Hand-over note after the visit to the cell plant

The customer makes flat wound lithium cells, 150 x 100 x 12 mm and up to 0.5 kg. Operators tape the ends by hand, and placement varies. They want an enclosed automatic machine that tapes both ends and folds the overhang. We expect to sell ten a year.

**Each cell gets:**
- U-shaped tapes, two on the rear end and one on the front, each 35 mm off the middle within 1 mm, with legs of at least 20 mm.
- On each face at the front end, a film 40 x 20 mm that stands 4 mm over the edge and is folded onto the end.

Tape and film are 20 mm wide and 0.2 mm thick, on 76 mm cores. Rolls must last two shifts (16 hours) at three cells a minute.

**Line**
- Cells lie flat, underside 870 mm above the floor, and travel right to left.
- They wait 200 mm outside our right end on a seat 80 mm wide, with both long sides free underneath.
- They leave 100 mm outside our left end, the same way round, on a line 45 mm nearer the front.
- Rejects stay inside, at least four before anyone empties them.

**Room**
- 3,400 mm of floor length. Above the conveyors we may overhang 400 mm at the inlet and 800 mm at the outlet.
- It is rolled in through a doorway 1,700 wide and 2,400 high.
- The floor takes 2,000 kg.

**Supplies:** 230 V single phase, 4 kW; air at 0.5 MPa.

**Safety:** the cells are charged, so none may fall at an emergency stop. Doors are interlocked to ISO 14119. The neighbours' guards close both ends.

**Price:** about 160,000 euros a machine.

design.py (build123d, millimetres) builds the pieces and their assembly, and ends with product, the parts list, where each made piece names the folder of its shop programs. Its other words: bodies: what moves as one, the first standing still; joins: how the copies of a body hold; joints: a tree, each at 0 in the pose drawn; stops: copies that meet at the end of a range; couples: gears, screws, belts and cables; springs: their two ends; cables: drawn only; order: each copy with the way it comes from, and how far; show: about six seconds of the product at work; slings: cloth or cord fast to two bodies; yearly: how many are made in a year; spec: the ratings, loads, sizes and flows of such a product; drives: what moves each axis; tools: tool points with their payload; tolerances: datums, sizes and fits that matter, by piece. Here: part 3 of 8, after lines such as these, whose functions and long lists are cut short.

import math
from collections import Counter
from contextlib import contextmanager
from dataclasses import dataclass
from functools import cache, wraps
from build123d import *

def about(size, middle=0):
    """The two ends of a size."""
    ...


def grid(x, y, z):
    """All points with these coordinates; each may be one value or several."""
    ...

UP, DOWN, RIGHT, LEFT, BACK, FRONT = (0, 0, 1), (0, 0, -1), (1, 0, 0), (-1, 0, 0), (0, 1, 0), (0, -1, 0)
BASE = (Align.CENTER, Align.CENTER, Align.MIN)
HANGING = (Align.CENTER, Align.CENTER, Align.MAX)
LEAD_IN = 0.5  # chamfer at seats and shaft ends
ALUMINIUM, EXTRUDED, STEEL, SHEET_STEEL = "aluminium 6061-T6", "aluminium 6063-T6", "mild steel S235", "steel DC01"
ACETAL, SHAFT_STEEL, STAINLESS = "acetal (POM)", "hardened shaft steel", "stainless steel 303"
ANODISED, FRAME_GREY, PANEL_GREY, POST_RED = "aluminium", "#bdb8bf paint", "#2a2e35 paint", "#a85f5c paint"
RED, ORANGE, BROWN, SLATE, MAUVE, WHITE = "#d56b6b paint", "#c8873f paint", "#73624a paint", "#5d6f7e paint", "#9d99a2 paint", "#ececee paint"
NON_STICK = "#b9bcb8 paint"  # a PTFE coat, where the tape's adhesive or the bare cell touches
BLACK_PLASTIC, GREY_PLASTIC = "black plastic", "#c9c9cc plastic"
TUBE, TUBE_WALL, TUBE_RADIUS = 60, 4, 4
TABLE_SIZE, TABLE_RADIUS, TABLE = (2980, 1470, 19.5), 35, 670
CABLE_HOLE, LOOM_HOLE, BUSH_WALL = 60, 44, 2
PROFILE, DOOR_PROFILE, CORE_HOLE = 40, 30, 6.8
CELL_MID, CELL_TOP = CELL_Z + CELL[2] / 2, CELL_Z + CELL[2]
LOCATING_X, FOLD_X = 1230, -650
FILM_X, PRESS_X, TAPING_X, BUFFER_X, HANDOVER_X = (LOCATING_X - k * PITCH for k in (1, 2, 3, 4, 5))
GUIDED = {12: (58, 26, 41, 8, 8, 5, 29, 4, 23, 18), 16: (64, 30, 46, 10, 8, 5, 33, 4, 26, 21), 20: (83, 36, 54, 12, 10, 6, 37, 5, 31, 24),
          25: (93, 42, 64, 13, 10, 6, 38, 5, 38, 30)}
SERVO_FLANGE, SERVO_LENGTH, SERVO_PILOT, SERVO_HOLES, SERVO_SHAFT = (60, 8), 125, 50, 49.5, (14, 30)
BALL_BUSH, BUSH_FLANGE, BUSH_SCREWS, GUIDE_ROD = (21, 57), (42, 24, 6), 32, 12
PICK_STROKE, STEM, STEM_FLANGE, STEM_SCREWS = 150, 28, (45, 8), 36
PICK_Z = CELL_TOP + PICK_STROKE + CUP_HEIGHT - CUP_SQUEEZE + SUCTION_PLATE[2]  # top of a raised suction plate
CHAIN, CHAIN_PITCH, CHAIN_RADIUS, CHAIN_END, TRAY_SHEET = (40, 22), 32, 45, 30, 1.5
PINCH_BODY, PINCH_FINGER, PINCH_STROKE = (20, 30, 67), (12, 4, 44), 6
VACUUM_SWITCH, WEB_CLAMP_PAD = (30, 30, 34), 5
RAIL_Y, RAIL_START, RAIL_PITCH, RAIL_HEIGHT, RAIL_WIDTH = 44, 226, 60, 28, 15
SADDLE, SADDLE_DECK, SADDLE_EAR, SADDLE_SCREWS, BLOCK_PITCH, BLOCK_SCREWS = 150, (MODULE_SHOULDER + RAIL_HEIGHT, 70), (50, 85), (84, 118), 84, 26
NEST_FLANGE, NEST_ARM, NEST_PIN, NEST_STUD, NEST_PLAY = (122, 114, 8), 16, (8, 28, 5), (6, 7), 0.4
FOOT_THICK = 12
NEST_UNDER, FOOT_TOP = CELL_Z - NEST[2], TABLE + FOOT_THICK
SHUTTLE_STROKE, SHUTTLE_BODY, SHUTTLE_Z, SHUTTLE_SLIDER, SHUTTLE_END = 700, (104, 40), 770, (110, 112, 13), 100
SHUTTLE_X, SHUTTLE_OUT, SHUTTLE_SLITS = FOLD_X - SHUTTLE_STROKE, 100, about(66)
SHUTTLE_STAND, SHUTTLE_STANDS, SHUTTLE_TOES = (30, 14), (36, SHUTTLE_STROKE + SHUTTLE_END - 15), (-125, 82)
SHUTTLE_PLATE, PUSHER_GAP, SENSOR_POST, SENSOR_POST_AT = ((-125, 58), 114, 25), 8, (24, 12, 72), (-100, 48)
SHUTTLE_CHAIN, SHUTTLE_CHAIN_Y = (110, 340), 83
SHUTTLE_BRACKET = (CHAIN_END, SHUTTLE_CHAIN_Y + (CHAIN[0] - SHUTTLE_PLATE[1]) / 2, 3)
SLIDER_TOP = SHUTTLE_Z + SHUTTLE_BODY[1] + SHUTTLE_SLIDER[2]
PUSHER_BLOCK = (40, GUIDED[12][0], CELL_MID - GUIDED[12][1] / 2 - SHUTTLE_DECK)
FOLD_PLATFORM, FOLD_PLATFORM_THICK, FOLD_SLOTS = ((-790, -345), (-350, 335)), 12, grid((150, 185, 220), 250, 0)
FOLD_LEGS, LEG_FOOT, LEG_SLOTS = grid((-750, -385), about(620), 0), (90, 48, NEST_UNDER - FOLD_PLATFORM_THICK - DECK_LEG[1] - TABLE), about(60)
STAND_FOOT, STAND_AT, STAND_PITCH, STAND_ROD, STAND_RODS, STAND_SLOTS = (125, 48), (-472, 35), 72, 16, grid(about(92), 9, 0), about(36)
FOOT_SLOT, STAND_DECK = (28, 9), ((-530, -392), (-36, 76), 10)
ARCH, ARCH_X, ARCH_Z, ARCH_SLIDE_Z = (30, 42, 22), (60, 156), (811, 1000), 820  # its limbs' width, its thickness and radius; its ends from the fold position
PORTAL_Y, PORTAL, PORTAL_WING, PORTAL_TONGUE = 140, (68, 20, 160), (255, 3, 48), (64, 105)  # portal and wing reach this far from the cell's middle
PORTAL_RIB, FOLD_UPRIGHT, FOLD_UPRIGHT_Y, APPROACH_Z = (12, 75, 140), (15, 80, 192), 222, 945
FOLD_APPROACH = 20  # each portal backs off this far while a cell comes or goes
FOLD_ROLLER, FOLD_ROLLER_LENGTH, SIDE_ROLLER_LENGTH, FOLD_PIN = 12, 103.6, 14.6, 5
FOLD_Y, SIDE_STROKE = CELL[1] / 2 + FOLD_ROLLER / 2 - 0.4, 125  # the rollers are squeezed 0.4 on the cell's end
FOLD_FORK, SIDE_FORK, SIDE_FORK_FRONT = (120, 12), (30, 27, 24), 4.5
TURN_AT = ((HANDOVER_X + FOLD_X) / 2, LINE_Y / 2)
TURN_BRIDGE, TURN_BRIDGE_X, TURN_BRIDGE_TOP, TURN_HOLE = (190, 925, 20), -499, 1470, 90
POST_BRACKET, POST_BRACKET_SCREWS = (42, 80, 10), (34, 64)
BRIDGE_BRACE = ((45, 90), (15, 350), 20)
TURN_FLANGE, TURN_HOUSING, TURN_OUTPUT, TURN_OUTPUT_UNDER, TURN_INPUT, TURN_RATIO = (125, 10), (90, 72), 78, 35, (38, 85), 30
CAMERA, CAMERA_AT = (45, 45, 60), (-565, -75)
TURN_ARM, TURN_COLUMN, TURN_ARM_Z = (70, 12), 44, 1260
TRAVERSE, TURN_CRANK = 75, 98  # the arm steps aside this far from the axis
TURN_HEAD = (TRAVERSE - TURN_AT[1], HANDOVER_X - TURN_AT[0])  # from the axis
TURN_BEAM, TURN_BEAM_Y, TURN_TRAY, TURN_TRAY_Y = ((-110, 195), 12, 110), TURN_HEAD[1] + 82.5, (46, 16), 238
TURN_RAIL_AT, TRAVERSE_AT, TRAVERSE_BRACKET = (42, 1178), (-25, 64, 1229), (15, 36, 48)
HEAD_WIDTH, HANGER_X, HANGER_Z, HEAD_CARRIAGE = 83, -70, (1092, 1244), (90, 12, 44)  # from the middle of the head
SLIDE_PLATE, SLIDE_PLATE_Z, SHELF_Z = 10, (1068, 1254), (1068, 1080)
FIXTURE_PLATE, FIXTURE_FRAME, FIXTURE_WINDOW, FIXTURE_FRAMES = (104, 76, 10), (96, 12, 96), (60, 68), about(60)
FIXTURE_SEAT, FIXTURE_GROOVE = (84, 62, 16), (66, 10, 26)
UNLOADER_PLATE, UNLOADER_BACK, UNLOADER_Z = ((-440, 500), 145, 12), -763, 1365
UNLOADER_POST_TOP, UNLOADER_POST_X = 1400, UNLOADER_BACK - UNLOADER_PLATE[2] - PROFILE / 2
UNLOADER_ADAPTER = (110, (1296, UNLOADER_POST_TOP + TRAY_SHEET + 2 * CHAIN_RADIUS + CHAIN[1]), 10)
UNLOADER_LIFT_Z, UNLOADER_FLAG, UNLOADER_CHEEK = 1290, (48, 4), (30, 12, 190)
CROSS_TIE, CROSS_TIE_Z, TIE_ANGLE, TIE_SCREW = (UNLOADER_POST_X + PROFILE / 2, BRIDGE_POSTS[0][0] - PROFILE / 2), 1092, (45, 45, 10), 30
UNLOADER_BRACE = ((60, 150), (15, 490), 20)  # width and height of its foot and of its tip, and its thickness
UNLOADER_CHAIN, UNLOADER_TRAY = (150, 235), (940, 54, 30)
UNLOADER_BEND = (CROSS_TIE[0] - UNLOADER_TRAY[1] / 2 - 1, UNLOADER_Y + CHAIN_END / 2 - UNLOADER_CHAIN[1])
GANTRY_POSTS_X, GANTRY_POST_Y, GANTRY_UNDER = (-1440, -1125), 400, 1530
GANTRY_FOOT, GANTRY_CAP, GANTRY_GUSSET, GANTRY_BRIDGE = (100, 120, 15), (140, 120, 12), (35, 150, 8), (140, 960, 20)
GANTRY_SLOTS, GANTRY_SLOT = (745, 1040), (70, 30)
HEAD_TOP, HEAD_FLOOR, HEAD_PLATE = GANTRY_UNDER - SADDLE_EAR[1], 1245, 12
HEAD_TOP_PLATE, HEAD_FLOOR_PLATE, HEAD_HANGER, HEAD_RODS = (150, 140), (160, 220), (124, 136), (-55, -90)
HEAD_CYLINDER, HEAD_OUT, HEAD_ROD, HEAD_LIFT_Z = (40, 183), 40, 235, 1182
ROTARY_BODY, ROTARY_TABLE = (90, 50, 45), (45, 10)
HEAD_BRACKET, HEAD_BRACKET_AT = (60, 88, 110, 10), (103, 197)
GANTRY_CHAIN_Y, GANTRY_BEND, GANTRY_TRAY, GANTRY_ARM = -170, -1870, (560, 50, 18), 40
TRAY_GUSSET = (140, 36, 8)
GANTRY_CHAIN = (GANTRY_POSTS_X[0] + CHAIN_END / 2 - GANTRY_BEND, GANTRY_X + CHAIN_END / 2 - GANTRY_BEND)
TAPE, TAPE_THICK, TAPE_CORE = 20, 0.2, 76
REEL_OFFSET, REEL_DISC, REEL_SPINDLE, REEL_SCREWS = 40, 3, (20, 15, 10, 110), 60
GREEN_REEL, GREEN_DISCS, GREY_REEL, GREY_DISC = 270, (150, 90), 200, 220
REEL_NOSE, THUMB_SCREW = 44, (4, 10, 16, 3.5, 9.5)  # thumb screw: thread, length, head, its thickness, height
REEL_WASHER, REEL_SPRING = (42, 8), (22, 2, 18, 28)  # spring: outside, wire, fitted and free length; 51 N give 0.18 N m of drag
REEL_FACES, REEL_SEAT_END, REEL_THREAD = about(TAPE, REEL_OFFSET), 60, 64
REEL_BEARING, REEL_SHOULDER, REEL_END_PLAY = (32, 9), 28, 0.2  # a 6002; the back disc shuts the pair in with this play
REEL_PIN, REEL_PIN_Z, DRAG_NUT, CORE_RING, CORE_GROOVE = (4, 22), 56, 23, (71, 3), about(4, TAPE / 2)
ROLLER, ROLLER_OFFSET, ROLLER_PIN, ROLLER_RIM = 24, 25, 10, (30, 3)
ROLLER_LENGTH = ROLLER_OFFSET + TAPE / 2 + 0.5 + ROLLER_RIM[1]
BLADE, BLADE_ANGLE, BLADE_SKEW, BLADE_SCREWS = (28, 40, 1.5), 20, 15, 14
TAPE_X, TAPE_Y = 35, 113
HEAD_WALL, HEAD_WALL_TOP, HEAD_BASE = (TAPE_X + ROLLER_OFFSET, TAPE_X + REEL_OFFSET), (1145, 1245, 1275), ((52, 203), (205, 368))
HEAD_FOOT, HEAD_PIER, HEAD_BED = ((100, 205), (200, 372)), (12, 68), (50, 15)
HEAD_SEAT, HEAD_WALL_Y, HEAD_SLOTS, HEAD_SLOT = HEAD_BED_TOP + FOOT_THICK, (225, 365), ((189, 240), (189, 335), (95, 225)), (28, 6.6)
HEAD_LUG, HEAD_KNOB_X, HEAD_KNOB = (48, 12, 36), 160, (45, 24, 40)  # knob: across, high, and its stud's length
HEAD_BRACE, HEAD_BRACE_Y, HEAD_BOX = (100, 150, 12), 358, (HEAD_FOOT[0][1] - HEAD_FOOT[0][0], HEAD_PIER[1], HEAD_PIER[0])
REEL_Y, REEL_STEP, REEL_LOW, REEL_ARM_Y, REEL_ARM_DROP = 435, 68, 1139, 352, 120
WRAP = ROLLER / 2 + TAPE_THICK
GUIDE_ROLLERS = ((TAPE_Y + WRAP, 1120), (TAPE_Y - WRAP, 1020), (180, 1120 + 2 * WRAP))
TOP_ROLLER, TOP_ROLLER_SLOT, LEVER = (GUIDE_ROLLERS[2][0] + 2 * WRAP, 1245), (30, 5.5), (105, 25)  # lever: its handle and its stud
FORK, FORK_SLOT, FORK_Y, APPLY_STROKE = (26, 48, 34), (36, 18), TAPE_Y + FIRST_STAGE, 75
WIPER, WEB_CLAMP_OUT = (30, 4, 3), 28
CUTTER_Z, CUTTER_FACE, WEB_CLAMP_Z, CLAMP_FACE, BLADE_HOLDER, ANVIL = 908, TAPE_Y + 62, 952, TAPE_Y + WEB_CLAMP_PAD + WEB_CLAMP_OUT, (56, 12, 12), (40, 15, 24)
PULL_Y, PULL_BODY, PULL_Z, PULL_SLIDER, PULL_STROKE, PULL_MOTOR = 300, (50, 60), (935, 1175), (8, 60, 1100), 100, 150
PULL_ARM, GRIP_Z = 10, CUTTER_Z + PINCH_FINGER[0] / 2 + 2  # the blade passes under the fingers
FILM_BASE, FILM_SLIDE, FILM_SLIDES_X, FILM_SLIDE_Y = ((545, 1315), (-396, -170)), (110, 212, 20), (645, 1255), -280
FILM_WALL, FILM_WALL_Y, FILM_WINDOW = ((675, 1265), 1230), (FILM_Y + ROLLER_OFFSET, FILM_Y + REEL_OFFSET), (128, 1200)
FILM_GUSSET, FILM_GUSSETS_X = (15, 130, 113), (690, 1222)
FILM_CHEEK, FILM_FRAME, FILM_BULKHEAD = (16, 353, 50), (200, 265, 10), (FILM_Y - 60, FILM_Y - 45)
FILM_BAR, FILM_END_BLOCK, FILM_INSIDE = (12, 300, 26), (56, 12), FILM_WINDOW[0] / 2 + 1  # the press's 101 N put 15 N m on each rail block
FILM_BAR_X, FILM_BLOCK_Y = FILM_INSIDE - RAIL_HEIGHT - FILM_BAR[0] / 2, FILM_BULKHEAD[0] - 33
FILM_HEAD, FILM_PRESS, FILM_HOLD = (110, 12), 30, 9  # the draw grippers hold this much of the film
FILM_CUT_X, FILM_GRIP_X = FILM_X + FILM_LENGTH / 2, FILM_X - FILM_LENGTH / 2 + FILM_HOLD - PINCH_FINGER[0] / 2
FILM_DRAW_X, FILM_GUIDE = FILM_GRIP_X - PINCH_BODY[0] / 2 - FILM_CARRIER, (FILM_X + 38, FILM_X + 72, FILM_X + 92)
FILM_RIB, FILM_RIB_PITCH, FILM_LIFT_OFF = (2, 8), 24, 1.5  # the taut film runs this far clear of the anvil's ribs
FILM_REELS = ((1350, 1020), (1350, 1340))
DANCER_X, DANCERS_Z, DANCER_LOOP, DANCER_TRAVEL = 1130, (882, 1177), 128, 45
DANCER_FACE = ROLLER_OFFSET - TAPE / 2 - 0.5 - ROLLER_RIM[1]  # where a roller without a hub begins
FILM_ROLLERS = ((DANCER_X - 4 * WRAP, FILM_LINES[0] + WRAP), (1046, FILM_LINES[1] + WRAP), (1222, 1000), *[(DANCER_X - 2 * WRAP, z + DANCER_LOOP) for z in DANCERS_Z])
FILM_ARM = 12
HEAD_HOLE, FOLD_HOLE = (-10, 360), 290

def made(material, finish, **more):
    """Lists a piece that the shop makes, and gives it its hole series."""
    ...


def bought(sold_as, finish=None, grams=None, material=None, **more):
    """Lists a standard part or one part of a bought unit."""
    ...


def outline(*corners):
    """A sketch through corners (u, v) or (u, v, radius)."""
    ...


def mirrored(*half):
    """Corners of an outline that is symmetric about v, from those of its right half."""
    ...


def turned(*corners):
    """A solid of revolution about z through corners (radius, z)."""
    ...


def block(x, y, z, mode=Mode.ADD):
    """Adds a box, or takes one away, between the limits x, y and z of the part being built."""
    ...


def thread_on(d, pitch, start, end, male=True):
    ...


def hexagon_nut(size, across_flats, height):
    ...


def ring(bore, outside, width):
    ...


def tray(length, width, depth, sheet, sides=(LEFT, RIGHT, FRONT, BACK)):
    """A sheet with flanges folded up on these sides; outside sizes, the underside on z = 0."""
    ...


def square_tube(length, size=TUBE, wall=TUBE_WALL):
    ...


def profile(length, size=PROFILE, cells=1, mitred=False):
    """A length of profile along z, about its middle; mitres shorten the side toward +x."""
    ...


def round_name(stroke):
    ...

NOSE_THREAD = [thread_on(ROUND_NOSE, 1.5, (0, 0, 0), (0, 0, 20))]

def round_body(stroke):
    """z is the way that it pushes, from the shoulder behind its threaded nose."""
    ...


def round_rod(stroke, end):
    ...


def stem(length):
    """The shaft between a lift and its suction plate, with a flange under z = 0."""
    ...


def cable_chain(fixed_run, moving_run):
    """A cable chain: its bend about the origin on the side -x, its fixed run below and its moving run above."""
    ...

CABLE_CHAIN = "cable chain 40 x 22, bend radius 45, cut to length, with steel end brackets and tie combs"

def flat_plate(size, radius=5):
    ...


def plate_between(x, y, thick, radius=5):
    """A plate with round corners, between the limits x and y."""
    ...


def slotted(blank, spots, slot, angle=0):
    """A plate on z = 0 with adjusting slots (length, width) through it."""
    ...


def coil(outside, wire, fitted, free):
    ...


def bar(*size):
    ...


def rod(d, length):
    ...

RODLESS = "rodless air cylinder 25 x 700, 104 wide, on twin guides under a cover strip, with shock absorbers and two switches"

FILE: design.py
@bought(RODLESS, "aluminium", 6200, "aluminium")
def make_shuttle_cylinder():
    (wide, high), run, tube = SHUTTLE_BODY, (-40, SHUTTLE_STROKE + 40), (30 - SHUTTLE_END, SHUTTLE_STROKE + SHUTTLE_END - 30)
    with BuildPart() as body:
        block((-SHUTTLE_END, SHUTTLE_STROKE + SHUTTLE_END), about(wide), (0, high))
        for y in about(wide):
            for z in (10, 24):  # grooves for the switches
                block(tube, about(6, y), about(5, z), Mode.SUBTRACT)
            block(tube, about(12, y), (high - 6, high), Mode.SUBTRACT)
        for y in SHUTTLE_SLITS:
            block(run, about(6.1, y), (high - 5, high), Mode.SUBTRACT)
        block(run, about(80.1), (7.95, high - 3.95), Mode.SUBTRACT)
    return body.part


@bought(RODLESS, "#8c8f96 paint", 900, "aluminium")
def make_shuttle_slider():
    high = SHUTTLE_BODY[1]
    with BuildPart() as slider:
        block(about(SHUTTLE_SLIDER[0]), about(SHUTTLE_SLIDER[1]), (high + 0.05, high + SHUTTLE_SLIDER[2]))
        for y in SHUTTLE_SLITS:
            block(about(80), about(6, y), (high - 5, high + 1))
        block(about(80), about(80), (8, high - 4))
    return slider.part


@made(ALUMINIUM, ANODISED)
def make_shuttle_stand():
    (thick, toe), (front, rear), half, high = SHUTTLE_STAND, SHUTTLE_TOES, SHUTTLE_BODY[0] / 2, SHUTTLE_Z - TABLE
    with BuildPart() as stand:
        with BuildSketch(Plane.YZ):
            add(outline((rear, 0), (rear, toe), (half, toe, 6.5), (half, high), (-half, high), (-half, toe, 6.5), (front, toe), (front, 0)))
        extrude(amount=thick / 2, both=True)
    return stand.part


@made(ALUMINIUM, ANODISED)
def make_shuttle_plate():
    along, wide, thick = SHUTTLE_PLATE
    return plate_between(along, about(wide), thick)


@made(ALUMINIUM, ANODISED)
def make_pusher_block():
    return bar(*PUSHER_BLOCK)


@made(ALUMINIUM, ANODISED)
def make_sensor_post():
    return bar(*SENSOR_POST)


SHUTTLE_CHAIN_TOP = TABLE + 2 * CHAIN_RADIUS + CHAIN[1]


@made(STEEL, "zinc steel")
def make_shuttle_chain_bracket():
    wide, foot, sheet = SHUTTLE_BRACKET
    return tray(wide, foot, SLIDER_TOP + 16 - SHUTTLE_CHAIN_TOP, sheet, (FRONT,))


@bought(CABLE_CHAIN, BLACK_PLASTIC, 280, "PA6", flexible=True)
def make_shuttle_cable_chain():
    return cable_chain(*SHUTTLE_CHAIN)


@made(ALUMINIUM, ORANGE)
def make_fold_platform():
    """About the fold position; the shuttle comes in through the slot, the lower folders work in the cross cut, and the arch runs in the notch."""
    (left, right), (front, rear) = [x - FOLD_X for x in FOLD_PLATFORM[0]], FOLD_PLATFORM[1]
    slot, cross, back, arch = NEST_FLANGE[1] / 2 + 19, FOLD_FORK[0] / 2 + 8, PORTAL_Y + PORTAL[1] + FOLD_APPROACH + 4, ARCH[1] / 2 + 3
    notch = ((left, slot), (-cross, slot), (-cross, back, 6), (cross, back, 6), (cross, arch), (ARCH_X[1] + 6, arch, 6))
    with BuildPart() as platform:
        with BuildSketch():
            add(outline((left, front, 15), (right, front, 15), (right, rear, 15), (left, rear, 15), *notch, *[(x, -y, *r) for x, y, *r in reversed(notch)]))
            with Locations(*FOLD_SLOTS):
                SlotOverall(22, 9, mode=Mode.SUBTRACT)
            with Locations(*grid(0, about(2 * FOLD_HOLE), 0)):  # for the folders' tubes
                Circle(LOOM_HOLE / 2 - BUSH_WALL, mode=Mode.SUBTRACT)
        extrude(amount=-FOLD_PLATFORM_THICK)
    return platform.part


@made(ALUMINIUM, WHITE)
def make_leg_foot():
    return slotted(flat_plate(LEG_FOOT, 3), grid(LEG_SLOTS, 0, 0), FOOT_SLOT, 90)


@made(ALUMINIUM, WHITE)
def make_stand_foot():
    return slotted(flat_plate((*STAND_FOOT, FOOT_THICK), 3), grid(STAND_SLOTS, 0, 0), FOOT_SLOT, 90)


STAND_TOP = ARCH_SLIDE_Z - GUIDED[16][1] / 2 - STAND_DECK[2]


@made(ALUMINIUM, ANODISED)
def make_stand_rod():
    return rod(STAND_ROD, STAND_TOP - FOOT_TOP)


@made(ALUMINIUM, ANODISED)
def make_stand_deck():
    return plate_between(*STAND_DECK)


@made(ALUMINIUM, ANODISED)
def make_arch():
    """Rises through the platform and reaches over the cell, which its pad holds down while the ends are folded."""
    (limb, thick, radius), (nose, back), (foot, top) = ARCH, ARCH_X, ARCH_Z
    with BuildPart() as arch:
        with BuildSketch(Plane.XZ):
            add(outline((back, foot), (back, top, radius), (nose, top), (nose, top - limb), (back - limb, top - limb, 10), (back - limb, foot)))
        extrude(amount=thick / 2, both=True)
    return arch.part


@made(ALUMINIUM, WHITE)
def make_fixture_plate():
    return flat_plate(FIXTURE_PLATE, 3)


@made(ALUMINIUM, ANODISED)
def make_fixture_frame():
    wide, thick, high = FIXTURE_FRAME
    with BuildPart() as frame:
        with BuildSketch(Plane.XZ):
            with Locations((0, high / 2)):
                Rectangle(wide, high)
                RectangleRounded(*FIXTURE_WINDOW, 8, mode=Mode.SUBTRACT)
        extrude(amount=thick / 2, both=True)
    return frame.part


@made(ACETAL, "#4fd6d6 plastic")
def make_fixture_seat():
    """Holds the cell by vacuum in two grooves, with both taped ends standing free."""
    length, wide, pitch = FIXTURE_GROOVE
    with BuildPart() as seat:
        add(flat_plate(FIXTURE_SEAT, 4))
        with BuildSketch(Plane.XY.offset(FIXTURE_SEAT[2])):
            with Locations(*grid(0, about(pitch), 0)):
                SlotOverall(length, wide)
        extrude(amount=-2, mode=Mode.SUBTRACT)
    return seat.part


@made(ALUMINIUM, MAUVE)
def make_fold_upright():
    """Stands on the platform, and carries the stack of slides of one end."""
    return bar(*FOLD_UPRIGHT)


@made(ALUMINIUM, MAUVE)
def make_portal_rib():
    return bar(*PORTAL_RIB)


def fold_portal(hand):
    """Carries the three folders of one end: its wing hovers over the platform on the side x = hand, and its tongue hangs through it."""
    (wide, thick, high), (span, under, wing), (tongue, deep) = PORTAL, PORTAL_WING, PORTAL_TONGUE
    right = ((tongue / 2, under, 8), (span, under), (span, wing, 5), (tongue / 2, wing, 10)) if hand > 0 else ()
    left = ((-wide, under),) if hand > 0 else ((-wide, wing, 10), (-span, wing, 5), (-span, under))
    with BuildPart() as portal:
        with BuildSketch(Plane.XZ):
            add(outline((tongue / 2, -deep, 5), *right, (tongue / 2, high, 3), (-wide, high, 3), *left, (-tongue / 2, under, 8), (-tongue / 2, -deep, 5)))
        extrude(amount=-thick)
    return portal.part


@made(ALUMINIUM, MAUVE)
def make_rear_fold_portal():
    return fold_portal(-1)


@made(ALUMINIUM, MAUVE)
def make_front_fold_portal():
    return fold_portal(1)


@made(ALUMINIUM, ANODISED)
def make_fold_fork():
    """About its roller's axis; the cylinder's plate lies toward +y."""
    wide, thick = FOLD_FORK
    inner = FOLD_ROLLER_LENGTH / 2 + 0.2
    with BuildPart() as fork:
        extrude(outline(*mirrored((inner, 14, 4), (inner, -6), (wide / 2, -6), (wide / 2, PORTAL_Y - FOLD_Y - 3, 4))), amount=thick / 2, both=True)
    return fork.part


@made(ALUMINIUM, ANODISED)
def make_side_fold_fork():
    """About its roller's axis, which is z; the cylinder's plate lies toward +x."""
    wide, high, back = SIDE_FORK
    inner = SIDE_ROLLER_LENGTH / 2 + 0.2
    with BuildPart() as fork:
        with BuildSketch(Plane.XZ.offset(SIDE_FORK_FRONT)):
            add(outline((-6, -high / 2), (back, -high / 2), (back, high / 2), (-6, high / 2), (-6, inner), (13, inner, 4.5), (13, -inner, 4.5), (-6, -inner)))
        extrude(amount=-wide)
    return fork.part


def fold_roller(length):
    return turned((FOLD_PIN / 2 + 0.05, -length / 2), (FOLD_ROLLER / 2, -length / 2), (FOLD_ROLLER / 2, length / 2), (FOLD_PIN / 2 + 0.05, length / 2))


@bought("silicone rubber roller 12 x 104, 40 Shore A, on a sleeve bearing for a 5 pin", "#3fae49 rubber", 14, "silicone")
def make_fold_roller():
    return fold_roller(FOLD_ROLLER_LENGTH)


@bought("silicone rubber roller 12 x 15, 40 Shore A, on a sleeve bearing for a 5 pin", "#3fae49 rubber", 2, "silicone")
def make_side_fold_roller():
    return fold_roller(SIDE_ROLLER_LENGTH)


@bought(f"hardened and ground shaft {FOLD_PIN} h6 x {FOLD_FORK[0]}", "ground steel", 18, "bearing steel")
def make_fold_pin():
    return rod(FOLD_PIN, FOLD_FORK[0])


@bought(f"ISO2338 {FOLD_PIN}x26")
def make_side_fold_pin():
    return rod(FOLD_PIN, 26)


# ---------------------------------------------------------------- turn handler
@made(EXTRUDED, ANODISED)
def make_bridge_post():
    return profile(TURN_BRIDGE_TOP - TURN_BRIDGE[2] - TABLE, cells=2)


def angle_bracket(foot, high, thick, wide=2 * PROFILE):
    with BuildPart() as bracket:
        with BuildSketch(Plane.XZ):
            add(outline((0, 0), (foot, 0), (foot, thick), (thick, thick), (thick, high), (0, high)))
        extrude(amount=wide / 2, both=True)
    return bracket.part


@made(ALUMINIUM, ANODISED)
def make_post_bracket():
    return angle_bracket(*POST_BRACKET)


def post_brace(sizes):
    (foot, knee), (tip, high), thick = sizes
    with BuildPart() as brace:
        with BuildSketch(Plane.XZ):
            add(outline((0, 0), (0, high), (-tip, high), (-tip, high - 40, 20), (-foot, knee), (-foot, 0)))
        extrude(amount=thick / 2, both=True)
    return brace.part


@made(ALUMINIUM, ANODISED)
def make_bridge_brace():
    return post_brace(BRIDGE_BRACE)


@made(ALUMINIUM, ANODISED)
def make_turn_bridge():
    with BuildPart() as bridge:
        with BuildSketch():
            Rectangle(*TURN_BRIDGE[:2])
            with Locations((TURN_AT[0] - TURN_BRIDGE_X, 0)):
                Circle(TURN_HOLE / 2, mode=Mode.SUBTRACT)
        extrude(amount=-TURN_BRIDGE[2])
    return bridge.part


REDUCER = f"right-angle rotary reducer {TURN_RATIO}:1, clamp hub input for a 60 flange, crossed roller output bearing, 45 N m"


@bought(REDUCER, "#6e7077 paint", 2300, "aluminium and steel")
def make_turn_reducer():
    axis, reach = TURN_INPUT
    with BuildPart() as housing:
        add(turned((0, 0), (TURN_FLANGE[0] / 2, 0), (TURN_FLANGE[0] / 2, TURN_FLANGE[1]), (TURN_HOUSING[0] / 2, TURN_FLANGE[1]), (TURN_HOUSING[0] / 2, TURN_HOUSING[1], 6), (0, TURN_HOUSING[1])))
        block(about(SERVO_FLANGE[0]), (0, reach), about(SERVO_FLANGE[0], axis))
        add(turned((TURN_OUTPUT / 2 + 1, 0), (TURN_HOLE / 2 - 0.04, 0), (TURN_HOLE / 2 - 0.04, LEAD_IN - 5), (TURN_HOLE / 2 - LEAD_IN, -5), (TURN_OUTPUT / 2 + 1, -5)))  # its pilot
        Cylinder(30.05, 60.1, align=BASE, mode=Mode.SUBTRACT)
        with Locations(facing((0, reach, axis), BACK)):
            Cylinder(SERVO_PILOT / 2, 4, align=HANGING, mode=Mode.SUBTRACT)
            Cylinder(12.05, reach - 20, align=HANGING, mode=Mode.SUBTRACT)
    return housing.part


@bought(REDUCER, "bright steel", 1200, "steel")
def make_turn_reducer_output():
    return turned((0, -TURN_OUTPUT_UNDER), (TURN_OUTPUT / 2, -TURN_OUTPUT_UNDER), (TURN_OUTPUT / 2, -0.1), (30, -0.1), (30, 60), (0, 60))


@bought(REDUCER, "bright steel", 140, "steel")
def make_turn_reducer_input():
    """About the motor's flange, with a clamp hub for its shaft."""
    return turned((SERVO_SHAFT[0] / 2, 5), (12, 5), (12, TURN_INPUT[1] - 31), (0, TURN_INPUT[1] - 31), (0, SERVO_SHAFT[1] + 2), (SERVO_SHAFT[0] / 2, SERVO_SHAFT[1] + 2))


@made(ALUMINIUM, ANODISED)
def make_turn_column():
    length = TURN_BRIDGE_TOP - TURN_OUTPUT_UNDER - TURN_ARM_Z - TURN_ARM[1]
    return turned((0, 0), (0, -length), (TURN_COLUMN / 2 - LEAD_IN, -length), (TURN_COLUMN / 2, LEAD_IN - length), (TURN_COLUMN / 2, -10), (TURN_OUTPUT / 2, -10), (TURN_OUTPUT / 2, 0))


@made(ALUMINIUM, ANODISED)
def make_turn_arm():
    """Its cross bar carries the beam and the tray; its stem is cranked round the guide rods of the long lift."""
    (wide, thick), (left, right), (front, rear) = TURN_ARM, TURN_BEAM[0], about(50, TURN_TRAY_Y)
    half, inner = wide / 2, left + wide
    with BuildPart() as arm:
        extrude(outline((-half, -half, 15), (half, -half, 15), (half, TURN_CRANK, 30), (inner, TURN_CRANK, 12), (inner, front, 20), (right, front, 5), (right, rear, 5),
                        (left, rear, 5), (left, TURN_CRANK - half, 30)), amount=thick)
    return arm.part


@made(ALUMINIUM, MAUVE)
def make_turn_beam():
    along, thick, high = TURN_BEAM
    with BuildPart() as beam:
        block(along, (0, thick), (-high, 0))
    return beam.part


@made(SHEET_STEEL, "#9aa4b0 paint")
def make_turn_tray():
    """Carries the head's tubes along the beam."""
    return tray(TURN_BEAM[0][1] - TURN_BEAM[0][0], *TURN_TRAY, TRAY_SHEET, (FRONT, BACK))


@made(ALUMINIUM, ANODISED)
def make_traverse_bracket():
    return bar(*TRAVERSE_BRACKET)


@bought(round_name(TRAVERSE), "#e2e2e4 paint", 150, "stainless steel and aluminium", threads=NOSE_THREAD)
def make_traverse_cylinder_body():
    return round_body(TRAVERSE)


@bought(round_name(TRAVERSE), "chrome", 70, "stainless steel")
def make_traverse_cylinder_rod():
    return round_rod(TRAVERSE, TRAVERSE_AT[0] - HANGER_X)


@made(ALUMINIUM, ANODISED)
def make_turn_carriage():
    return bar(*HEAD_CARRIAGE)


@made(ALUMINIUM, MAUVE)
def make_turn_hanger():
    """Hangs on the carriage's end; the traverse cylinder pushes its lug."""
    (low, top), front, rear, (_, lug, level) = HANGER_Z, -HEAD_WIDTH / 2, TURN_BEAM_Y - TURN_HEAD[1] - RAIL_HEIGHT, TRAVERSE_AT
    with BuildPart() as hanger:
        with BuildSketch(Plane.YZ):
            add(outline((front, 0, 3), (rear, 0, 3), (rear, 2 * level - top - low, 7), (lug + 12, 2 * level - top - low, 3), (lug + 12, top - low, 3), (front, top - low, 3)))
        extrude(amount=-HEAD_PLATE)
    return hanger.part


SHELF_X = (HANGER_X + 1, -GUIDED[20][1] / 2 - SLIDE_PLATE)


@made(ALUMINIUM, ANODISED)
def make_turn_shelf():
    return bar(SHELF_X[1] - SHELF_X[0], HEAD_WIDTH, SHELF_Z[1] - SHELF_Z[0])


@made(ALUMINIUM, MAUVE)
def make_turn_slide_plate():
    return bar(SLIDE_PLATE, HEAD_WIDTH, SLIDE_PLATE_Z[1] - SLIDE_PLATE_Z[0])


@bought("vision sensor 1/1.8 inch with ring light and 8 mm lens, 24 V 6 W", "#33363b plastic", 190, "aluminium")
def make_vision_sensor():
    """Looks down at the cell on the raised fixture or in the fold station, and tells whether tapes and films lie right."""
    with BuildPart() as camera:
        Box(*CAMERA, align=HANGING)
        chamfer(camera.edges().filter_by(Axis.Z), 3)
        Cylinder(17, CAMERA[2] + 12, align=HANGING)
    return camera.part


# ---------------------------------------------------------------- cross unloader
@made(EXTRUDED, ANODISED)
def make_unloader_post():
    return profile(UNLOADER_POST_TOP - TABLE, cells=2)


@made(ALUMINIUM, ANODISED)
def make_unloader_brace():
    return post_brace(UNLOADER_BRACE)


@made(EXTRUDED, ANODISED)
def make_cross_tie():
    return profile(CROSS_TIE[1] - CROSS_TIE[0], cells=2)


@made(ALUMINIUM, ANODISED)
def make_tie_angle():
    return angle_bracket(*TIE_ANGLE)


@made(ALUMINIUM, WHITE)
def make_unloader_cheek():
    """Stiffens the carriage on either side of its lift."""
    return bar(*UNLOADER_CHEEK)


@made(ALUMINIUM, "#8b8890 paint")
def make_unloader_beam():
    along, high, thick = UNLOADER_PLATE
    with BuildPart() as beam:
        block((-thick, 0), along, about(high))
    return beam.part


@made(ALUMINIUM, ANODISED)
def make_unloader_adapter():
    wide, (low, high), thick = UNLOADER_ADAPTER
    with BuildPart() as adapter:
        block((0, thick), about(wide), (low - UNLOADER_Z, high - UNLOADER_Z))
    return adapter.part


@made(ALUMINIUM, ANODISED)
def make_unloader_stem():
    return stem(UNLOADER_LIFT_Z - PICK_Z)


@made(ALUMINIUM, ANODISED)
def make_unloader_chain_bracket():
    wide, thick = UNLOADER_FLAG
    with BuildPart() as bracket:
        block((UNLOADER_BEND[0] - CHAIN[0] / 2 - UNLOADER_BACK - SADDLE_EAR[1], UNLOADER_ADAPTER[2]), about(wide), (0, thick))
        fillet(bracket.edges().filter_by(Axis.Z), 3)
    return bracket.part


@made(SHEET_STEEL, "#8b8890 paint")
def make_unloader_chain_tray():
    return tray(*UNLOADER_TRAY, TRAY_SHEET, (FRONT, BACK))


@bought(CABLE_CHAIN, BLACK_PLASTIC, 245, "PA6", flexible=True)
def make_unloader_cable_chain():
    return cable_chain(*UNLOADER_CHAIN)


# ---------------------------------------------------------------- gantry
POST_LENGTH = GANTRY_UNDER - GANTRY_CAP[2] - TABLE - GANTRY_FOOT[2]
POST_MIDDLE = TABLE + GANTRY_FOOT[2] + POST_LENGTH / 2


@made(STEEL, POST_RED)
def make_gantry_post():
    with BuildPart() as post:
        add(square_tube(POST_LENGTH))
        with BuildSketch(Plane.YZ.offset(TUBE / 2)):  # ways for cables
            with Locations(*[(0, z - POST_MIDDLE) for z in GANTRY_SLOTS]):
                SlotOverall(*GANTRY_SLOT, rotation=90)
        extrude(amount=-TUBE_WALL, mode=Mode.SUBTRACT)
    return post.part


@made(STEEL, RED)
def make_gantry_foot():
    return flat_plate(GANTRY_FOOT)


@made(STEEL, POST_RED)
def make_gantry_cap():
    return flat_plate(GANTRY_CAP)


@made(STEEL, POST_RED)
def make_gantry_gusset():
    wide, high, thick = GANTRY_GUSSET
    with BuildPart() as gusset:
        extrude(outline((0, 0), (0, -high), (5, -high), (wide, -8), (wide, 0)), amount=thick / 2, both=True)
    return gusset.part


@made(STEEL, FRAME_GREY)
def make_gantry_chain_arm():
    return square_tube(GANTRY_CHAIN_Y + GANTRY_TRAY[1] / 2 + GANTRY_POST_Y - TUBE / 2, GANTRY_ARM)


@made(STEEL, FRAME_GREY)
def make_tray_gusset():
    length, high, thick = TRAY_GUSSET
    with BuildPart() as gusset:
        extrude(outline((0, 0), (0, -high), (8, -high), (length, -5), (length, 0)), amount=thick / 2, both=True)
    return gusset.part


@made(ALUMINIUM, ANODISED)
def make_gantry_bridge():
    return bar(*GANTRY_BRIDGE)


@made(ALUMINIUM, POST_RED)
def make_gantry_head_plate():
    x, y, tongue = HEAD_TOP_PLATE[0] / 2, HEAD_TOP_PLATE[1] / 2, GANTRY_CHAIN_Y - CHAIN[0] / 2
    with BuildPart() as plate:
        extrude(outline(*mirrored((20, tongue, 4), (20, -y, 8), (x, -y, 4), (x, y, 4))), amount=-HEAD_PLATE)
    return plate.part


@made(ALUMINIUM, POST_RED)
def make_gantry_hanger():
    wide, high = HEAD_HANGER[1], HEAD_TOP - HEAD_PLATE - HEAD_FLOOR
    with BuildPart() as hanger:
        with BuildSketch(Plane.YZ):
            with Locations((0, high / 2)):
                Rectangle(wide, high)
                RectangleRounded(wide - 60, high - 50, 10, mode=Mode.SUBTRACT)
        extrude(amount=HEAD_PLATE / 2, both=True)
    return hanger.part


@made(ALUMINIUM, RED)
def make_gantry_head_floor():
    """Its ear carries the bracket beside the module."""
    (x, y), (u, v) = HEAD_RODS, (size / 2 for size in HEAD_FLOOR_PLATE)
    (left, right), rear = about(HEAD_BRACKET[0], HEAD_BRACKET_AT[0]), HEAD_BRACKET_AT[1] + HEAD_BRACKET[3] + 4
    with BuildPart() as floor:
        with BuildSketch():
            add(outline((-u, -v, 10), (u, -v, 10), (u, v - 30, 10), (right, rear - 50, 10), (right, rear, 3), (left, rear, 3), (15, v, 10), (-u, v, 10)))
            with Locations((x, y), (-x, -y)):
                Circle(BALL_BUSH[0] / 2, mode=Mode.SUBTRACT)
            with Locations((30, -85), (-30, 85)):  # for the pickup's tubes
                Circle(16, mode=Mode.SUBTRACT)
            Circle(8, mode=Mode.SUBTRACT)
        extrude(amount=-HEAD_PLATE)
    return floor.part


@made(ALUMINIUM, ANODISED)
def make_gantry_head_bracket():
    """About its outer corner. It carries the pickup's vacuum switch where it can be read from the rear."""
    wide, reach, high, thick = HEAD_BRACKET
    return angle_bracket(reach, high, thick, wide)


HEAD_LIFT = f"compact air cylinder 25 x {PICK_STROKE}, inside thread M6, two switches"


@bought(HEAD_LIFT, "#8c8f96 paint", 560, "aluminium")
def make_gantry_cylinder_body():
    size, length = HEAD_CYLINDER
    with BuildPart() as body:
        Box(size, size, length, align=BASE)
        chamfer(body.edges().filter_by(Axis.Z), 2)
        with Locations((0, 0, 17)):
            Cylinder(12.5, PICK_STROKE + 10, align=BASE, mode=Mode.SUBTRACT)
        Cylinder(6.05, 17, align=BASE, mode=Mode.SUBTRACT)
    return body.part


@bought(HEAD_LIFT, "chrome", 200, "steel")
def make_gantry_cylinder_rod():
    piston, end = 17 + PICK_STROKE - HEAD_OUT, HEAD_LIFT_Z - HEAD_FLOOR
    return turned((0, end), (6, end), (6, piston), (12.45, piston), (12.45, piston + 10), (0, piston + 10))


@made(SHAFT_STEEL, "chrome")
def make_gantry_guide_rod():
    return rod(GUIDE_ROD, HEAD_ROD)


@made(ALUMINIUM, ANODISED)
def make_gantry_rod_flag():
    with BuildPart() as flag:
        block((-50, 12), about(20), (0, 5))
        fillet(flag.edges().filter_by(Axis.Z), 3)
    return flag.part


@made(ALUMINIUM, ANODISED)
def make_gantry_lift_plate():
    return flat_plate((-2 * HEAD_RODS[0] + 24, -2 * HEAD_RODS[1] + 24, HEAD_PLATE), 10)


ROTARY = "rack and pinion rotary air actuator, 180 deg, 1 N m, cushioned stops, two switches"


@bought(ROTARY, "#8c8f96 paint", 430, "aluminium")
def make_rotary_actuator_body():
    with BuildPart() as body:
        Box(*ROTARY_BODY, align=HANGING)
        with Locations((0, 0, -8)):
            Cylinder(10.05, ROTARY_BODY[2], align=HANGING, mode=Mode.SUBTRACT)
    return body.part


@bought(ROTARY, "bright steel", 120, "steel")
def make_rotary_actuator_table():
    high, (d, thick) = ROTARY_BODY[2], ROTARY_TABLE
    return turned((0, -high - thick), (d / 2, -high - thick), (d / 2, -high - 0.1), (10, -high - 0.1), (10, -8.1), (0, -8.1))


GANTRY_STEM_TOP = HEAD_LIFT_Z - HEAD_PLATE - ROTARY_BODY[2] - ROTARY_TABLE[1]


@made(ALUMINIUM, ANODISED)
def make_gantry_stem():
    return stem(GANTRY_STEM_TOP - PICK_Z + HEAD_OUT)


@made(SHEET_STEEL, FRAME_GREY)
def make_gantry_chain_tray():
    return tray(*GANTRY_TRAY, TRAY_SHEET, (FRONT, BACK))


@bought(CABLE_CHAIN, GREY_PLASTIC, 650, "PA6", flexible=True)
def make_gantry_cable_chain():
    return cable_chain(*GANTRY_CHAIN)


# ---------------------------------------------------------------- reels, rollers and blades
@made(STAINLESS, "stainless steel", threads=[thread_on(REEL_SPINDLE[2], 1.5, (0, 0, REEL_THREAD), (0, 0, REEL_SPINDLE[3]))])
def make_reel_spindle():
    collar, seat, screw, length = (REEL_SPINDLE[0] / 2, REEL_SPINDLE[1] / 2, REEL_SPINDLE[2] / 2, REEL_SPINDLE[3])
    shoulder, end = REEL_FACES[0] + REEL_END_PLAY, REEL_SEAT_END
    return turned((0, 0), (collar, 0), (collar, shoulder), (seat, shoulder), (seat, end - LEAD_IN), (seat - LEAD_IN, end), (screw, end), (screw, length - 1), (screw - 1, length), (0, length))


@made(ALUMINIUM, ANODISED)
def make_reel_hub():
    """Its nose stands through the front disc and takes the brake, so that disc and roll come off over the brake.
    The shoulder behind the nose leads the brake's spring into the bearings."""
    outside, root, (start, end), nose = TAPE_CORE / 2 - 0.1, CORE_RING[0] / 2, CORE_GROOVE, TAPE + REEL_DISC
    seat, deep = REEL_BEARING[0] / 2, 2 * REEL_BEARING[1] + REEL_END_PLAY
    return turned((seat + LEAD_IN, 0), (outside, 0), (outside, start), (root, start), (root, end), (outside, end), (outside, TAPE - LEAD_IN), (outside - LEAD_IN, TAPE),
                  (REEL_NOSE / 2, TAPE), (REEL_NOSE / 2, nose - LEAD_IN), (REEL_NOSE / 2 - LEAD_IN, nose), (REEL_SHOULDER / 2, nose), (REEL_SHOULDER / 2, deep), (seat, deep), (seat, LEAD_IN))


@bought(f"ORING {CORE_RING[0]}x{CORE_RING[1]}")
def make_core_ring():
    """Squeezed by a sixth in the roll's core, so that the roll turns the hub."""
    with BuildPart() as o_ring:
        Torus(sum(CORE_RING) / 2, CORE_RING[1] / 2)
    return o_ring.part


@bought("BEARING 6002")
def make_reel_bearing_inner():
    return turned((7.5, 0), (10.2, 0), (10.2, 3.5), (10.8, 3.5), (10.8, 5.5), (10.2, 5.5), (10.2, 9), (7.5, 9))


@bought("BEARING 6002")
def make_reel_bearing_outer():
    return turned((16, 0), (16, 9), (10.3, 9), (10.3, 5.55), (10.9, 5.55), (10.9, 3.45), (10.3, 3.45), (10.3, 0))


@made(ALUMINIUM, ANODISED)
def make_reel_back_disc():
    return ring(REEL_SHOULDER, GREEN_DISCS[0], REEL_DISC)


@made(ALUMINIUM, ANODISED)
def make_reel_front_disc():
    return ring(REEL_NOSE + 0.5, GREEN_DISCS[1], REEL_DISC)


@made(ALUMINIUM, "#b4b4b4 paint")
def make_film_reel_disc():
    return ring(REEL_SHOULDER, GREY_DISC, REEL_DISC)


@made(ALUMINIUM, "#b4b4b4 paint")
def make_film_reel_front_disc():
    return ring(REEL_NOSE + 0.5, GREY_DISC, REEL_DISC)


@bought("knurled thumb screw M4 x 10, with collar, head 16 x 9.5", "blackened steel", 8, "steel", threads=[thread_on(4, 0.7, (0, 0, 0), (0, 0, -THUMB_SCREW[1]))])
def make_thumb_screw():
    size, length, head, thick, high = THUMB_SCREW
    return turned((0, -length), (size / 2, -length), (size / 2, 0), (size, 0), (size, high - thick), (head / 2, high - thick, 0.4), (head / 2, high, 0.4), (0, high))

@bought("roll of green polyester tape, 20 wide, 76 core", "#1f9a22 plastic", 1300, "PET", prop=True)
def make_tape_roll():
    return ring(TAPE_CORE, GREEN_REEL, TAPE)


@bought("roll of protective film tape, 20 wide, 76 core", "#8a8a8a plastic", 660, "PET", prop=True)
def make_film_roll():
    return ring(TAPE_CORE, GREY_REEL, TAPE)


@made(ACETAL, BLACK_PLASTIC)
def make_friction_washer():
    """Its slot lies over the spindle's cross pin, which keeps it from turning."""
    with BuildPart() as washer:
        with BuildSketch():
            Circle(REEL_WASHER[0] / 2)
            Circle(REEL_SPINDLE[1] / 2 + 0.4, mode=Mode.SUBTRACT)
            SlotOverall(REEL_PIN[1] + 4, REEL_PIN[0] + 0.8, mode=Mode.SUBTRACT)
        extrude(amount=REEL_WASHER[1])
    return washer.part


@bought(f"slotted spring pin ISO 8752, {REEL_PIN[0]} x {REEL_PIN[1]}", "blackened steel", 1.3, "spring steel")
def make_reel_pin():
    return ring(REEL_PIN[0] - 1.6, REEL_PIN[0] + 0.04, REEL_PIN[1])


@made("spring steel", "bright steel")
def make_drag_spring():
    return coil(*REEL_SPRING)


@bought("DIN466 M10")
def make_drag_nut():
    return turned((5, 0), (10, 0), (10, 13), (20, 13), (20, DRAG_NUT), (5, DRAG_NUT))


@bought("ISO4035 M10")
def make_drag_lock_nut():
    return hexagon_nut(REEL_SPINDLE[2], 16, 5)


def headed_pin(roller):
    length = roller + 0.4
    return turned((0, 0), (ROLLER_PIN / 2 - LEAD_IN, 0), (ROLLER_PIN / 2 - 0.04, LEAD_IN), (ROLLER_PIN / 2 - 0.04, length), (8, length), (8, length + 4), (0, length + 4))


@made(STAINLESS, "stainless steel")
def make_roller_pin():
    return headed_pin(ROLLER_LENGTH)


@made(STAINLESS, "stainless steel")
def make_dancer_pin():
    return headed_pin(ROLLER_LENGTH - DANCER_FACE)


def grooved_roller(length):
    """Its groove keeps the tape from drifting; the adhesive doesn't cling to it."""
    rim, end = ROLLER_RIM[0] / 2, length - ROLLER_RIM[1]
    start = end - TAPE - 1
    return turned((ROLLER_PIN / 2, 0), (rim, 0), (rim, start), (ROLLER / 2, start), (ROLLER / 2, end), (rim, end), (rim, length), (ROLLER_PIN / 2, length))


@made("PTFE", "white plastic")
def make_guide_roller():
    return grooved_roller(ROLLER_LENGTH)


@made("PTFE", "white plastic")
def make_dancer_roller():
    return grooved_roller(ROLLER_LENGTH - DANCER_FACE)


@made("tool steel O1", "ground steel")
def make_blade():
    """Its edge passes through the origin on the face z = 0. It is skewed, so that the cut starts at one side of the tape."""
    wide, length, thick = BLADE
    rise = wide / 2 * math.tan(math.radians(BLADE_SKEW))
    with BuildPart() as blade:
        extrude(outline((-wide / 2, -rise), (wide / 2, rise), (wide / 2, length), (-wide / 2, length)), amount=thick)
        split(bisect_by=Plane(Rot(0, 0, BLADE_SKEW) * Rot(BLADE_ANGLE, 0, 0)), keep=Keep.BOTTOM)
    return blade.part


def tape_web(*stations):
    """Tape from a point over circles (u, v, radius); it passes those with a positive radius anticlockwise."""
    def side(grow):
        circles, edges, last = [(Vector(u, v), r + grow) for u, v, r in stations], [], None
        for (a, ra), (b, rb) in zip(circles, circles[1:]):
            angle = math.atan2((b - a).Y, (b - a).X) - math.asin((rb - ra) / (b - a).length)
            normal = Vector(math.sin(angle), -math.cos(angle))
            line = Edge.make_line(a + normal * ra, b + normal * rb)
            edges += [Edge.make_tangent_arc(last @ 1, last % 1, line @ 0), line] if last else [line]
            last = line
        return edges
    right, left = side(TAPE_THICK / 2), side(-TAPE_THICK / 2)
    ends = [Edge.make_line(right[0] @ 0, left[0] @ 0), Edge.make_line(right[-1] @ 1, left[-1] @ 1)]
    with BuildPart() as web:
        extrude(Face(Wire(right + left + ends)), amount=TAPE / 2, both=True)
    return web.part


def head_web(level):
    return tape_web((TAPE_Y, GRIP_Z - PINCH_FINGER[0] / 2, 0), (*GUIDE_ROLLERS[0], -WRAP), (*GUIDE_ROLLERS[2], WRAP), (*TOP_ROLLER, -WRAP),
                    (REEL_Y, REEL_LOW + level * REEL_STEP, GREEN_REEL / 2 + TAPE_THICK))


WEB = {"finish": "#2fbf34 plastic", "grams": 1, "material": "PET", "prop": True, "flexible": True}


@bought("length of green polyester tape, 20 wide, from the low reel", **WEB)
def make_low_tape_web():
    return head_web(0)


@bought("length of green polyester tape, 20 wide, from the middle reel", **WEB)
def make_middle_tape_web():
    return head_web(1)


@bought("length of green polyester tape, 20 wide, from the high reel", **WEB)
def make_high_tape_web():
    return head_web(2)


def clamped_end(side):
    """A film's cut end, which its clamp has pushed off its line onto the anvil's ribs."""
    z = CELL_MID + side * (FILM_PRESS - FILM_LIFT_OFF)
    return (FILM_CUT_X, z, 0), (FILM_GUIDE[1] - 5, z + side * 20, side * 20)


# The film reels unwind in opposite senses, so that both films turn their adhesive to the cell
@bought("length of film tape, 20 wide, from the lower reel", **{**WEB, "finish": "#55504a plastic"})
def make_lower_film_web():
    return tape_web(*clamped_end(-1), (*FILM_ROLLERS[0], WRAP), (*FILM_ROLLERS[3], -WRAP), (DANCER_X, DANCERS_Z[0], WRAP), (*FILM_ROLLERS[2], -WRAP), (*FILM_REELS[0], GREY_REEL / 2 + TAPE_THICK))


@bought("length of film tape, 20 wide, from the upper reel", **{**WEB, "finish": "#55504a plastic"})
def make_upper_film_web():
    return tape_web(*clamped_end(1), (*FILM_ROLLERS[1], WRAP), (*FILM_ROLLERS[4], -WRAP), (DANCER_X, DANCERS_Z[1], WRAP), (*FILM_REELS[1], -GREY_REEL / 2 - TAPE_THICK))


# ---------------------------------------------------------------- tape head
@made(ALUMINIUM, ANODISED)
def make_tape_head_foot():
    return plate_between(*HEAD_FOOT, FOOT_THICK, 2)


@made(ALUMINIUM, ANODISED)
def make_tape_head_pier():
    return bar(HEAD_FOOT[0][1] - HEAD_FOOT[0][0], *HEAD_PIER)


@made(ALUMINIUM, ANODISED)
def make_tape_head_bed():
    return plate_between((HEAD_BED[0], HEAD_FOOT[0][1]), HEAD_FOOT[1], HEAD_BED[1], 2)


@made(ALUMINIUM, ANODISED)
def make_tape_head_lug():
    return bar(*HEAD_LUG)


@bought(f"fluted knob {HEAD_KNOB[0]}, steel stud M8x{HEAD_KNOB[2]} with nylon patch", GREY_PLASTIC, 45, "PA6 and steel", threads=[thread_on(8, 1.25, (0, 0, 0), (0, 0, HEAD_KNOB[2]))])
def make_adjusting_knob():
    """From the tip of its stud."""
    across, high, stud = HEAD_KNOB
    with BuildPart() as knob:
        add(turned((0, 0), (4, 0), (4, stud), (10, stud), (10, stud + 8), (across / 2, stud + 10, 2), (across / 2, stud + high, 3), (0, stud + high)))
        with BuildSketch(Plane.XY.offset(stud)):
            with PolarLocations(across / 2 + 3, 8):
                Circle(5)
        extrude(amount=high, mode=Mode.SUBTRACT)
    return knob.part


@bought(f"ratchet clamping lever {LEVER[0]}, steel stud M5x{LEVER[1]}", "#55606b paint", 70, "zinc and steel", threads=[thread_on(5, 0.8, (0, 0, 0), (0, 0, -LEVER[1]))])
def make_clamping_lever():
    handle, stud = LEVER
    with BuildPart() as lever:
        add(turned((0, -stud), (2.5, -stud), (2.5, 0), (8, 0), (8, 22, 2), (0, 22)))
        with Locations(facing((0, 0, 14), RIGHT)):
            add(turned((0, 0), (4, 0), (4, handle - 40), (6, handle - 40), (9, handle, 6), (0, handle)))
    return lever.part


@made(ALUMINIUM, ANODISED)
def make_tape_head_base():
    """The knob pushes it along its slots to suit the cell's length; three screws then clamp it on the bed."""
    return slotted(plate_between(*HEAD_BASE, FOOT_THICK, 3), HEAD_SLOTS, HEAD_SLOT, 90)


@made(ALUMINIUM, ANODISED)
def make_tape_head_shelf():
    return bar(HEAD_BRACE[0], HEAD_BOX[0], HEAD_BOX[2])


@made(ALUMINIUM, MAUVE)
def make_tape_head_wall():
    """Its nose reaches over the tape's way; under it the pull gripper passes. The top roller is set along its slot."""
    (front, rear), nose, neck = HEAD_WALL_Y, TAPE_Y - 25, TOP_ROLLER[0] - 38
    brow, shoulder, top, lip, chin, roller = (z - HEAD_SEAT for z in (*HEAD_WALL_TOP, WEB_CLAMP_Z - 14, CELL_MID - 24, TOP_ROLLER[1]))
    with BuildPart() as wall:
        with BuildSketch(Plane.YZ):
            add(outline((front, 0), (rear, 0), (rear, shoulder, 8), (neck + 90, shoulder, 10), (neck + 60, top, 8), (neck, top, 8), (neck, brow, 8), (nose + 15, brow, 8),
                        (nose, lip + 100), (nose, lip), (TAPE_Y + 25, lip, 8), (TAPE_Y + 25, chin), (front, chin - 45, 20)))
            with Locations((TOP_ROLLER[0], roller)):
                SlotOverall(*TOP_ROLLER_SLOT, rotation=90, mode=Mode.SUBTRACT)
        extrude(amount=HEAD_WALL[1] - HEAD_WALL[0])
    return wall.part


@made(ALUMINIUM, ANODISED)
def make_tape_head_brace():
    wide, high, thick = HEAD_BRACE
    with BuildPart() as brace:
        with BuildSketch(Plane.XZ):
            add(outline((0, 0), (wide, 0), (wide, high / 2), (25, high), (0, high)))
        extrude(amount=thick / 2, both=True)
    return brace.part


@made(ALUMINIUM, MAUVE)
def make_reel_arm():
    """About the reel's axis; its foot takes any two neighbouring holes of the wall."""
    y, low = REEL_ARM_Y - REEL_Y, -REEL_ARM_DROP - REEL_STEP - 14
    with BuildPart() as arm:
        with BuildSketch(Plane.YZ):
            add(outline((y - 13, low, 5), (y + 20, low, 5), (24, -40), (24, 24, 12), (-24, 24, 12), (y - 13, 14 - REEL_ARM_DROP)))
        extrude(amount=FILM_ARM)
    return arm.part


@made(ALUMINIUM, ANODISED)
def make_tape_fork():
    """Its face, on y = 0, holds the cut tape by vacuum; the wipers in its slot lay both legs of the U."""
    (wide, length, high), (deep, gap) = FORK, FORK_SLOT
    mouth = ((0, gap / 2), (deep, gap / 2, 4.5))
    with BuildPart() as fork:
        with BuildSketch(Plane.YZ):
            add(outline((length, high / 2), (0, high / 2), *mouth, *[(u, -v, *r) for u, v, *r in reversed(mouth)], (0, -high / 2), (length, -high / 2)))
        extrude(amount=wide / 2, both=True)
    return fork.part


@bought("felt wiper strip 30 x 4, bevelled, self-adhesive, cut to length", "white felt", 1, "felt")
def make_fork_wiper():
    """The cell squeezes it by a quarter."""
    length, thick, bevel = WIPER
    with BuildPart() as wiper:
        with BuildSketch(Plane.YZ):
            add(outline((0, 0), (length, 0), (length, thick), (bevel, thick), (0, 1)))
        extrude(amount=FORK[0] / 2, both=True)
    return wiper.part


@made(ALUMINIUM, ANODISED)
def make_blade_holder():
    return bar(*BLADE_HOLDER)


@made(ALUMINIUM, NON_STICK)
def make_tape_anvil():
    return bar(*ANVIL)


@made("rubber", "black rubber")
def make_web_clamp_pad():
    return flat_plate((TAPE + 8, 20, WEB_CLAMP_PAD), 2)


PULL = "ball screw actuator 60 x 100, lead 10, with 100 W servo motor, 0.32 N m, absolute encoder and 0.32 N m brake"


@bought(PULL, "#5a5b60 paint", 1500, "aluminium and steel")
def make_pull_actuator():
    deep, wide = PULL_BODY
    top = PULL_SLIDER[2] - PULL_Z[0]
    with BuildPart() as body:
        block((0, deep), about(wide), (0, PULL_Z[1] - PULL_Z[0]))
        block((deep - 22, deep), about(24.1), (top - PULL_STROKE - PULL_SLIDER[1] / 2, top + PULL_SLIDER[1] / 2), Mode.SUBTRACT)
    return body.part


@bought(PULL, "bright steel", 320, "steel")
def make_pull_actuator_slider():
    deep, (thick, length, z) = PULL_BODY[0], PULL_SLIDER
    with BuildPart() as slider:
        block((deep - 21.95, deep + 1), about(24), about(length, z - PULL_Z[0]))
        block((deep + 0.05, deep + thick), about(PULL_BODY[1] - 6), about(length, z - PULL_Z[0]))
    return slider.part


@bought(PULL, "#8fbf8c paint", 900, "aluminium and steel")
def make_pull_motor():
    with BuildPart() as motor:
        with BuildSketch(Plane.XY.offset(PULL_Z[1] - PULL_Z[0])):
            with Locations((35, 0)):
                RegularPolygon(30, 8, major_radius=False, rotation=22.5)
        extrude(amount=PULL_MOTOR)
        for z in (60, 125):  # sockets for power and encoder
            block((60, 76), about(22), about(16, PULL_Z[1] - PULL_Z[0] + z))
    return motor.part


@made(ALUMINIUM, ANODISED)
def make_pull_arm():
    """About the middle of the slider."""
    y, z = TAPE_Y - PULL_Y, GRIP_Z - PULL_SLIDER[2]
    with BuildPart() as arm:
        with BuildSketch(Plane.YZ):
            add(outline((y - 16, z - 12, 4), (y + 30, z - 12, 10), (26, -30, 10), (26, 28, 4), (-26, 28, 10), (y - 16, z + 16, 10)))
        extrude(amount=PULL_ARM)
    return arm.part


# ---------------------------------------------------------------- film station
FILM_SEAT = FOOT_TOP + FILM_SLIDE[2]


@made(ALUMINIUM, ANODISED)
def make_film_base():
    return flat_plate((FILM_BASE[0][1] - FILM_BASE[0][0], FILM_BASE[1][1] - FILM_BASE[1][0], FOOT_THICK))


@made(ALUMINIUM, ANODISED)
def make_film_slide():
    """Its slots set the station's distance from the cell."""
    with BuildPart() as slide:
        with BuildSketch():
            RectangleRounded(*FILM_SLIDE[:2], 4)
            with Locations(*grid(15, about(84), 0)):
                SlotOverall(50, 9, rotation=90, mode=Mode.SUBTRACT)
        extrude(amount=FILM_SLIDE[2])
    return slide.part


@bought("self-adhesive steel scale, 100 long", "#2d6f8e paint", 8, "stainless steel")
def make_slide_scale():
    with BuildPart() as scale_strip:
        Box(106, 16, 1, align=BASE)
        with Locations(*grid(list(range(-50, 51, 10)), -4, 1)):
            Box(0.8, 8, 0.6, mode=Mode.SUBTRACT)
    return scale_strip.part


@made(ALUMINIUM, MAUVE)
def make_film_gusset():
    return bar(*FILM_GUSSET)


@made(ALUMINIUM, BROWN)
def make_film_wall():
    (left, right), high = [x - FILM_X for x in FILM_WALL[0]], FILM_WALL[1] - FILM_SEAT
    half, head = FILM_WINDOW[0] / 2, FILM_WINDOW[1] - FILM_SEAT
    with BuildPart() as wall:
        with BuildSketch(Plane.XZ):
            add(outline((left, 0), (-half, 0), (-half, head, 6), (half, head, 6), (half, 0), (right, 0), (right, high, 5), (left, high, 5)))
        extrude(amount=FILM_WALL_Y[1] - FILM_WALL_Y[0])
    return wall.part


@made(ALUMINIUM, MAUVE)
def make_film_cheek():
    return bar(*FILM_CHEEK)


@made(ALUMINIUM, WHITE)
def make_film_frame():
    wide, length, thick = FILM_FRAME
    with BuildPart() as frame:
        with BuildSketch():
            RectangleRounded(wide, length, 40)
            RectangleRounded(FILM_WINDOW[0] - 4, length - 80, 8, mode=Mode.SUBTRACT)
        extrude(amount=thick)
    return frame.part


@made(ALUMINIUM, ANODISED)
def make_film_bulkhead():
    """Carries the cylinder; the guide bars and their rails pass through its windows."""
    wide = FILM_BAR[0] + RAIL_WIDTH
    with BuildPart() as bulkhead:
        with BuildSketch():
            Rectangle(2 * FILM_INSIDE, FILM_CHEEK[2])
            with Locations(*grid(about(2 * FILM_BAR_X + RAIL_WIDTH), 0, 0)):
                RectangleRounded(wide + 4, FILM_BAR[2] + 4, 4.5, mode=Mode.SUBTRACT)
        extrude(amount=FILM_BULKHEAD[0] - FILM_BULKHEAD[1])
    return bulkhead.part


@made(ALUMINIUM, ANODISED)
def make_film_end_block():
    """Closes the end of a cheek, behind the guide bar."""
    return bar(*FILM_END_BLOCK, FILM_CHEEK[2])
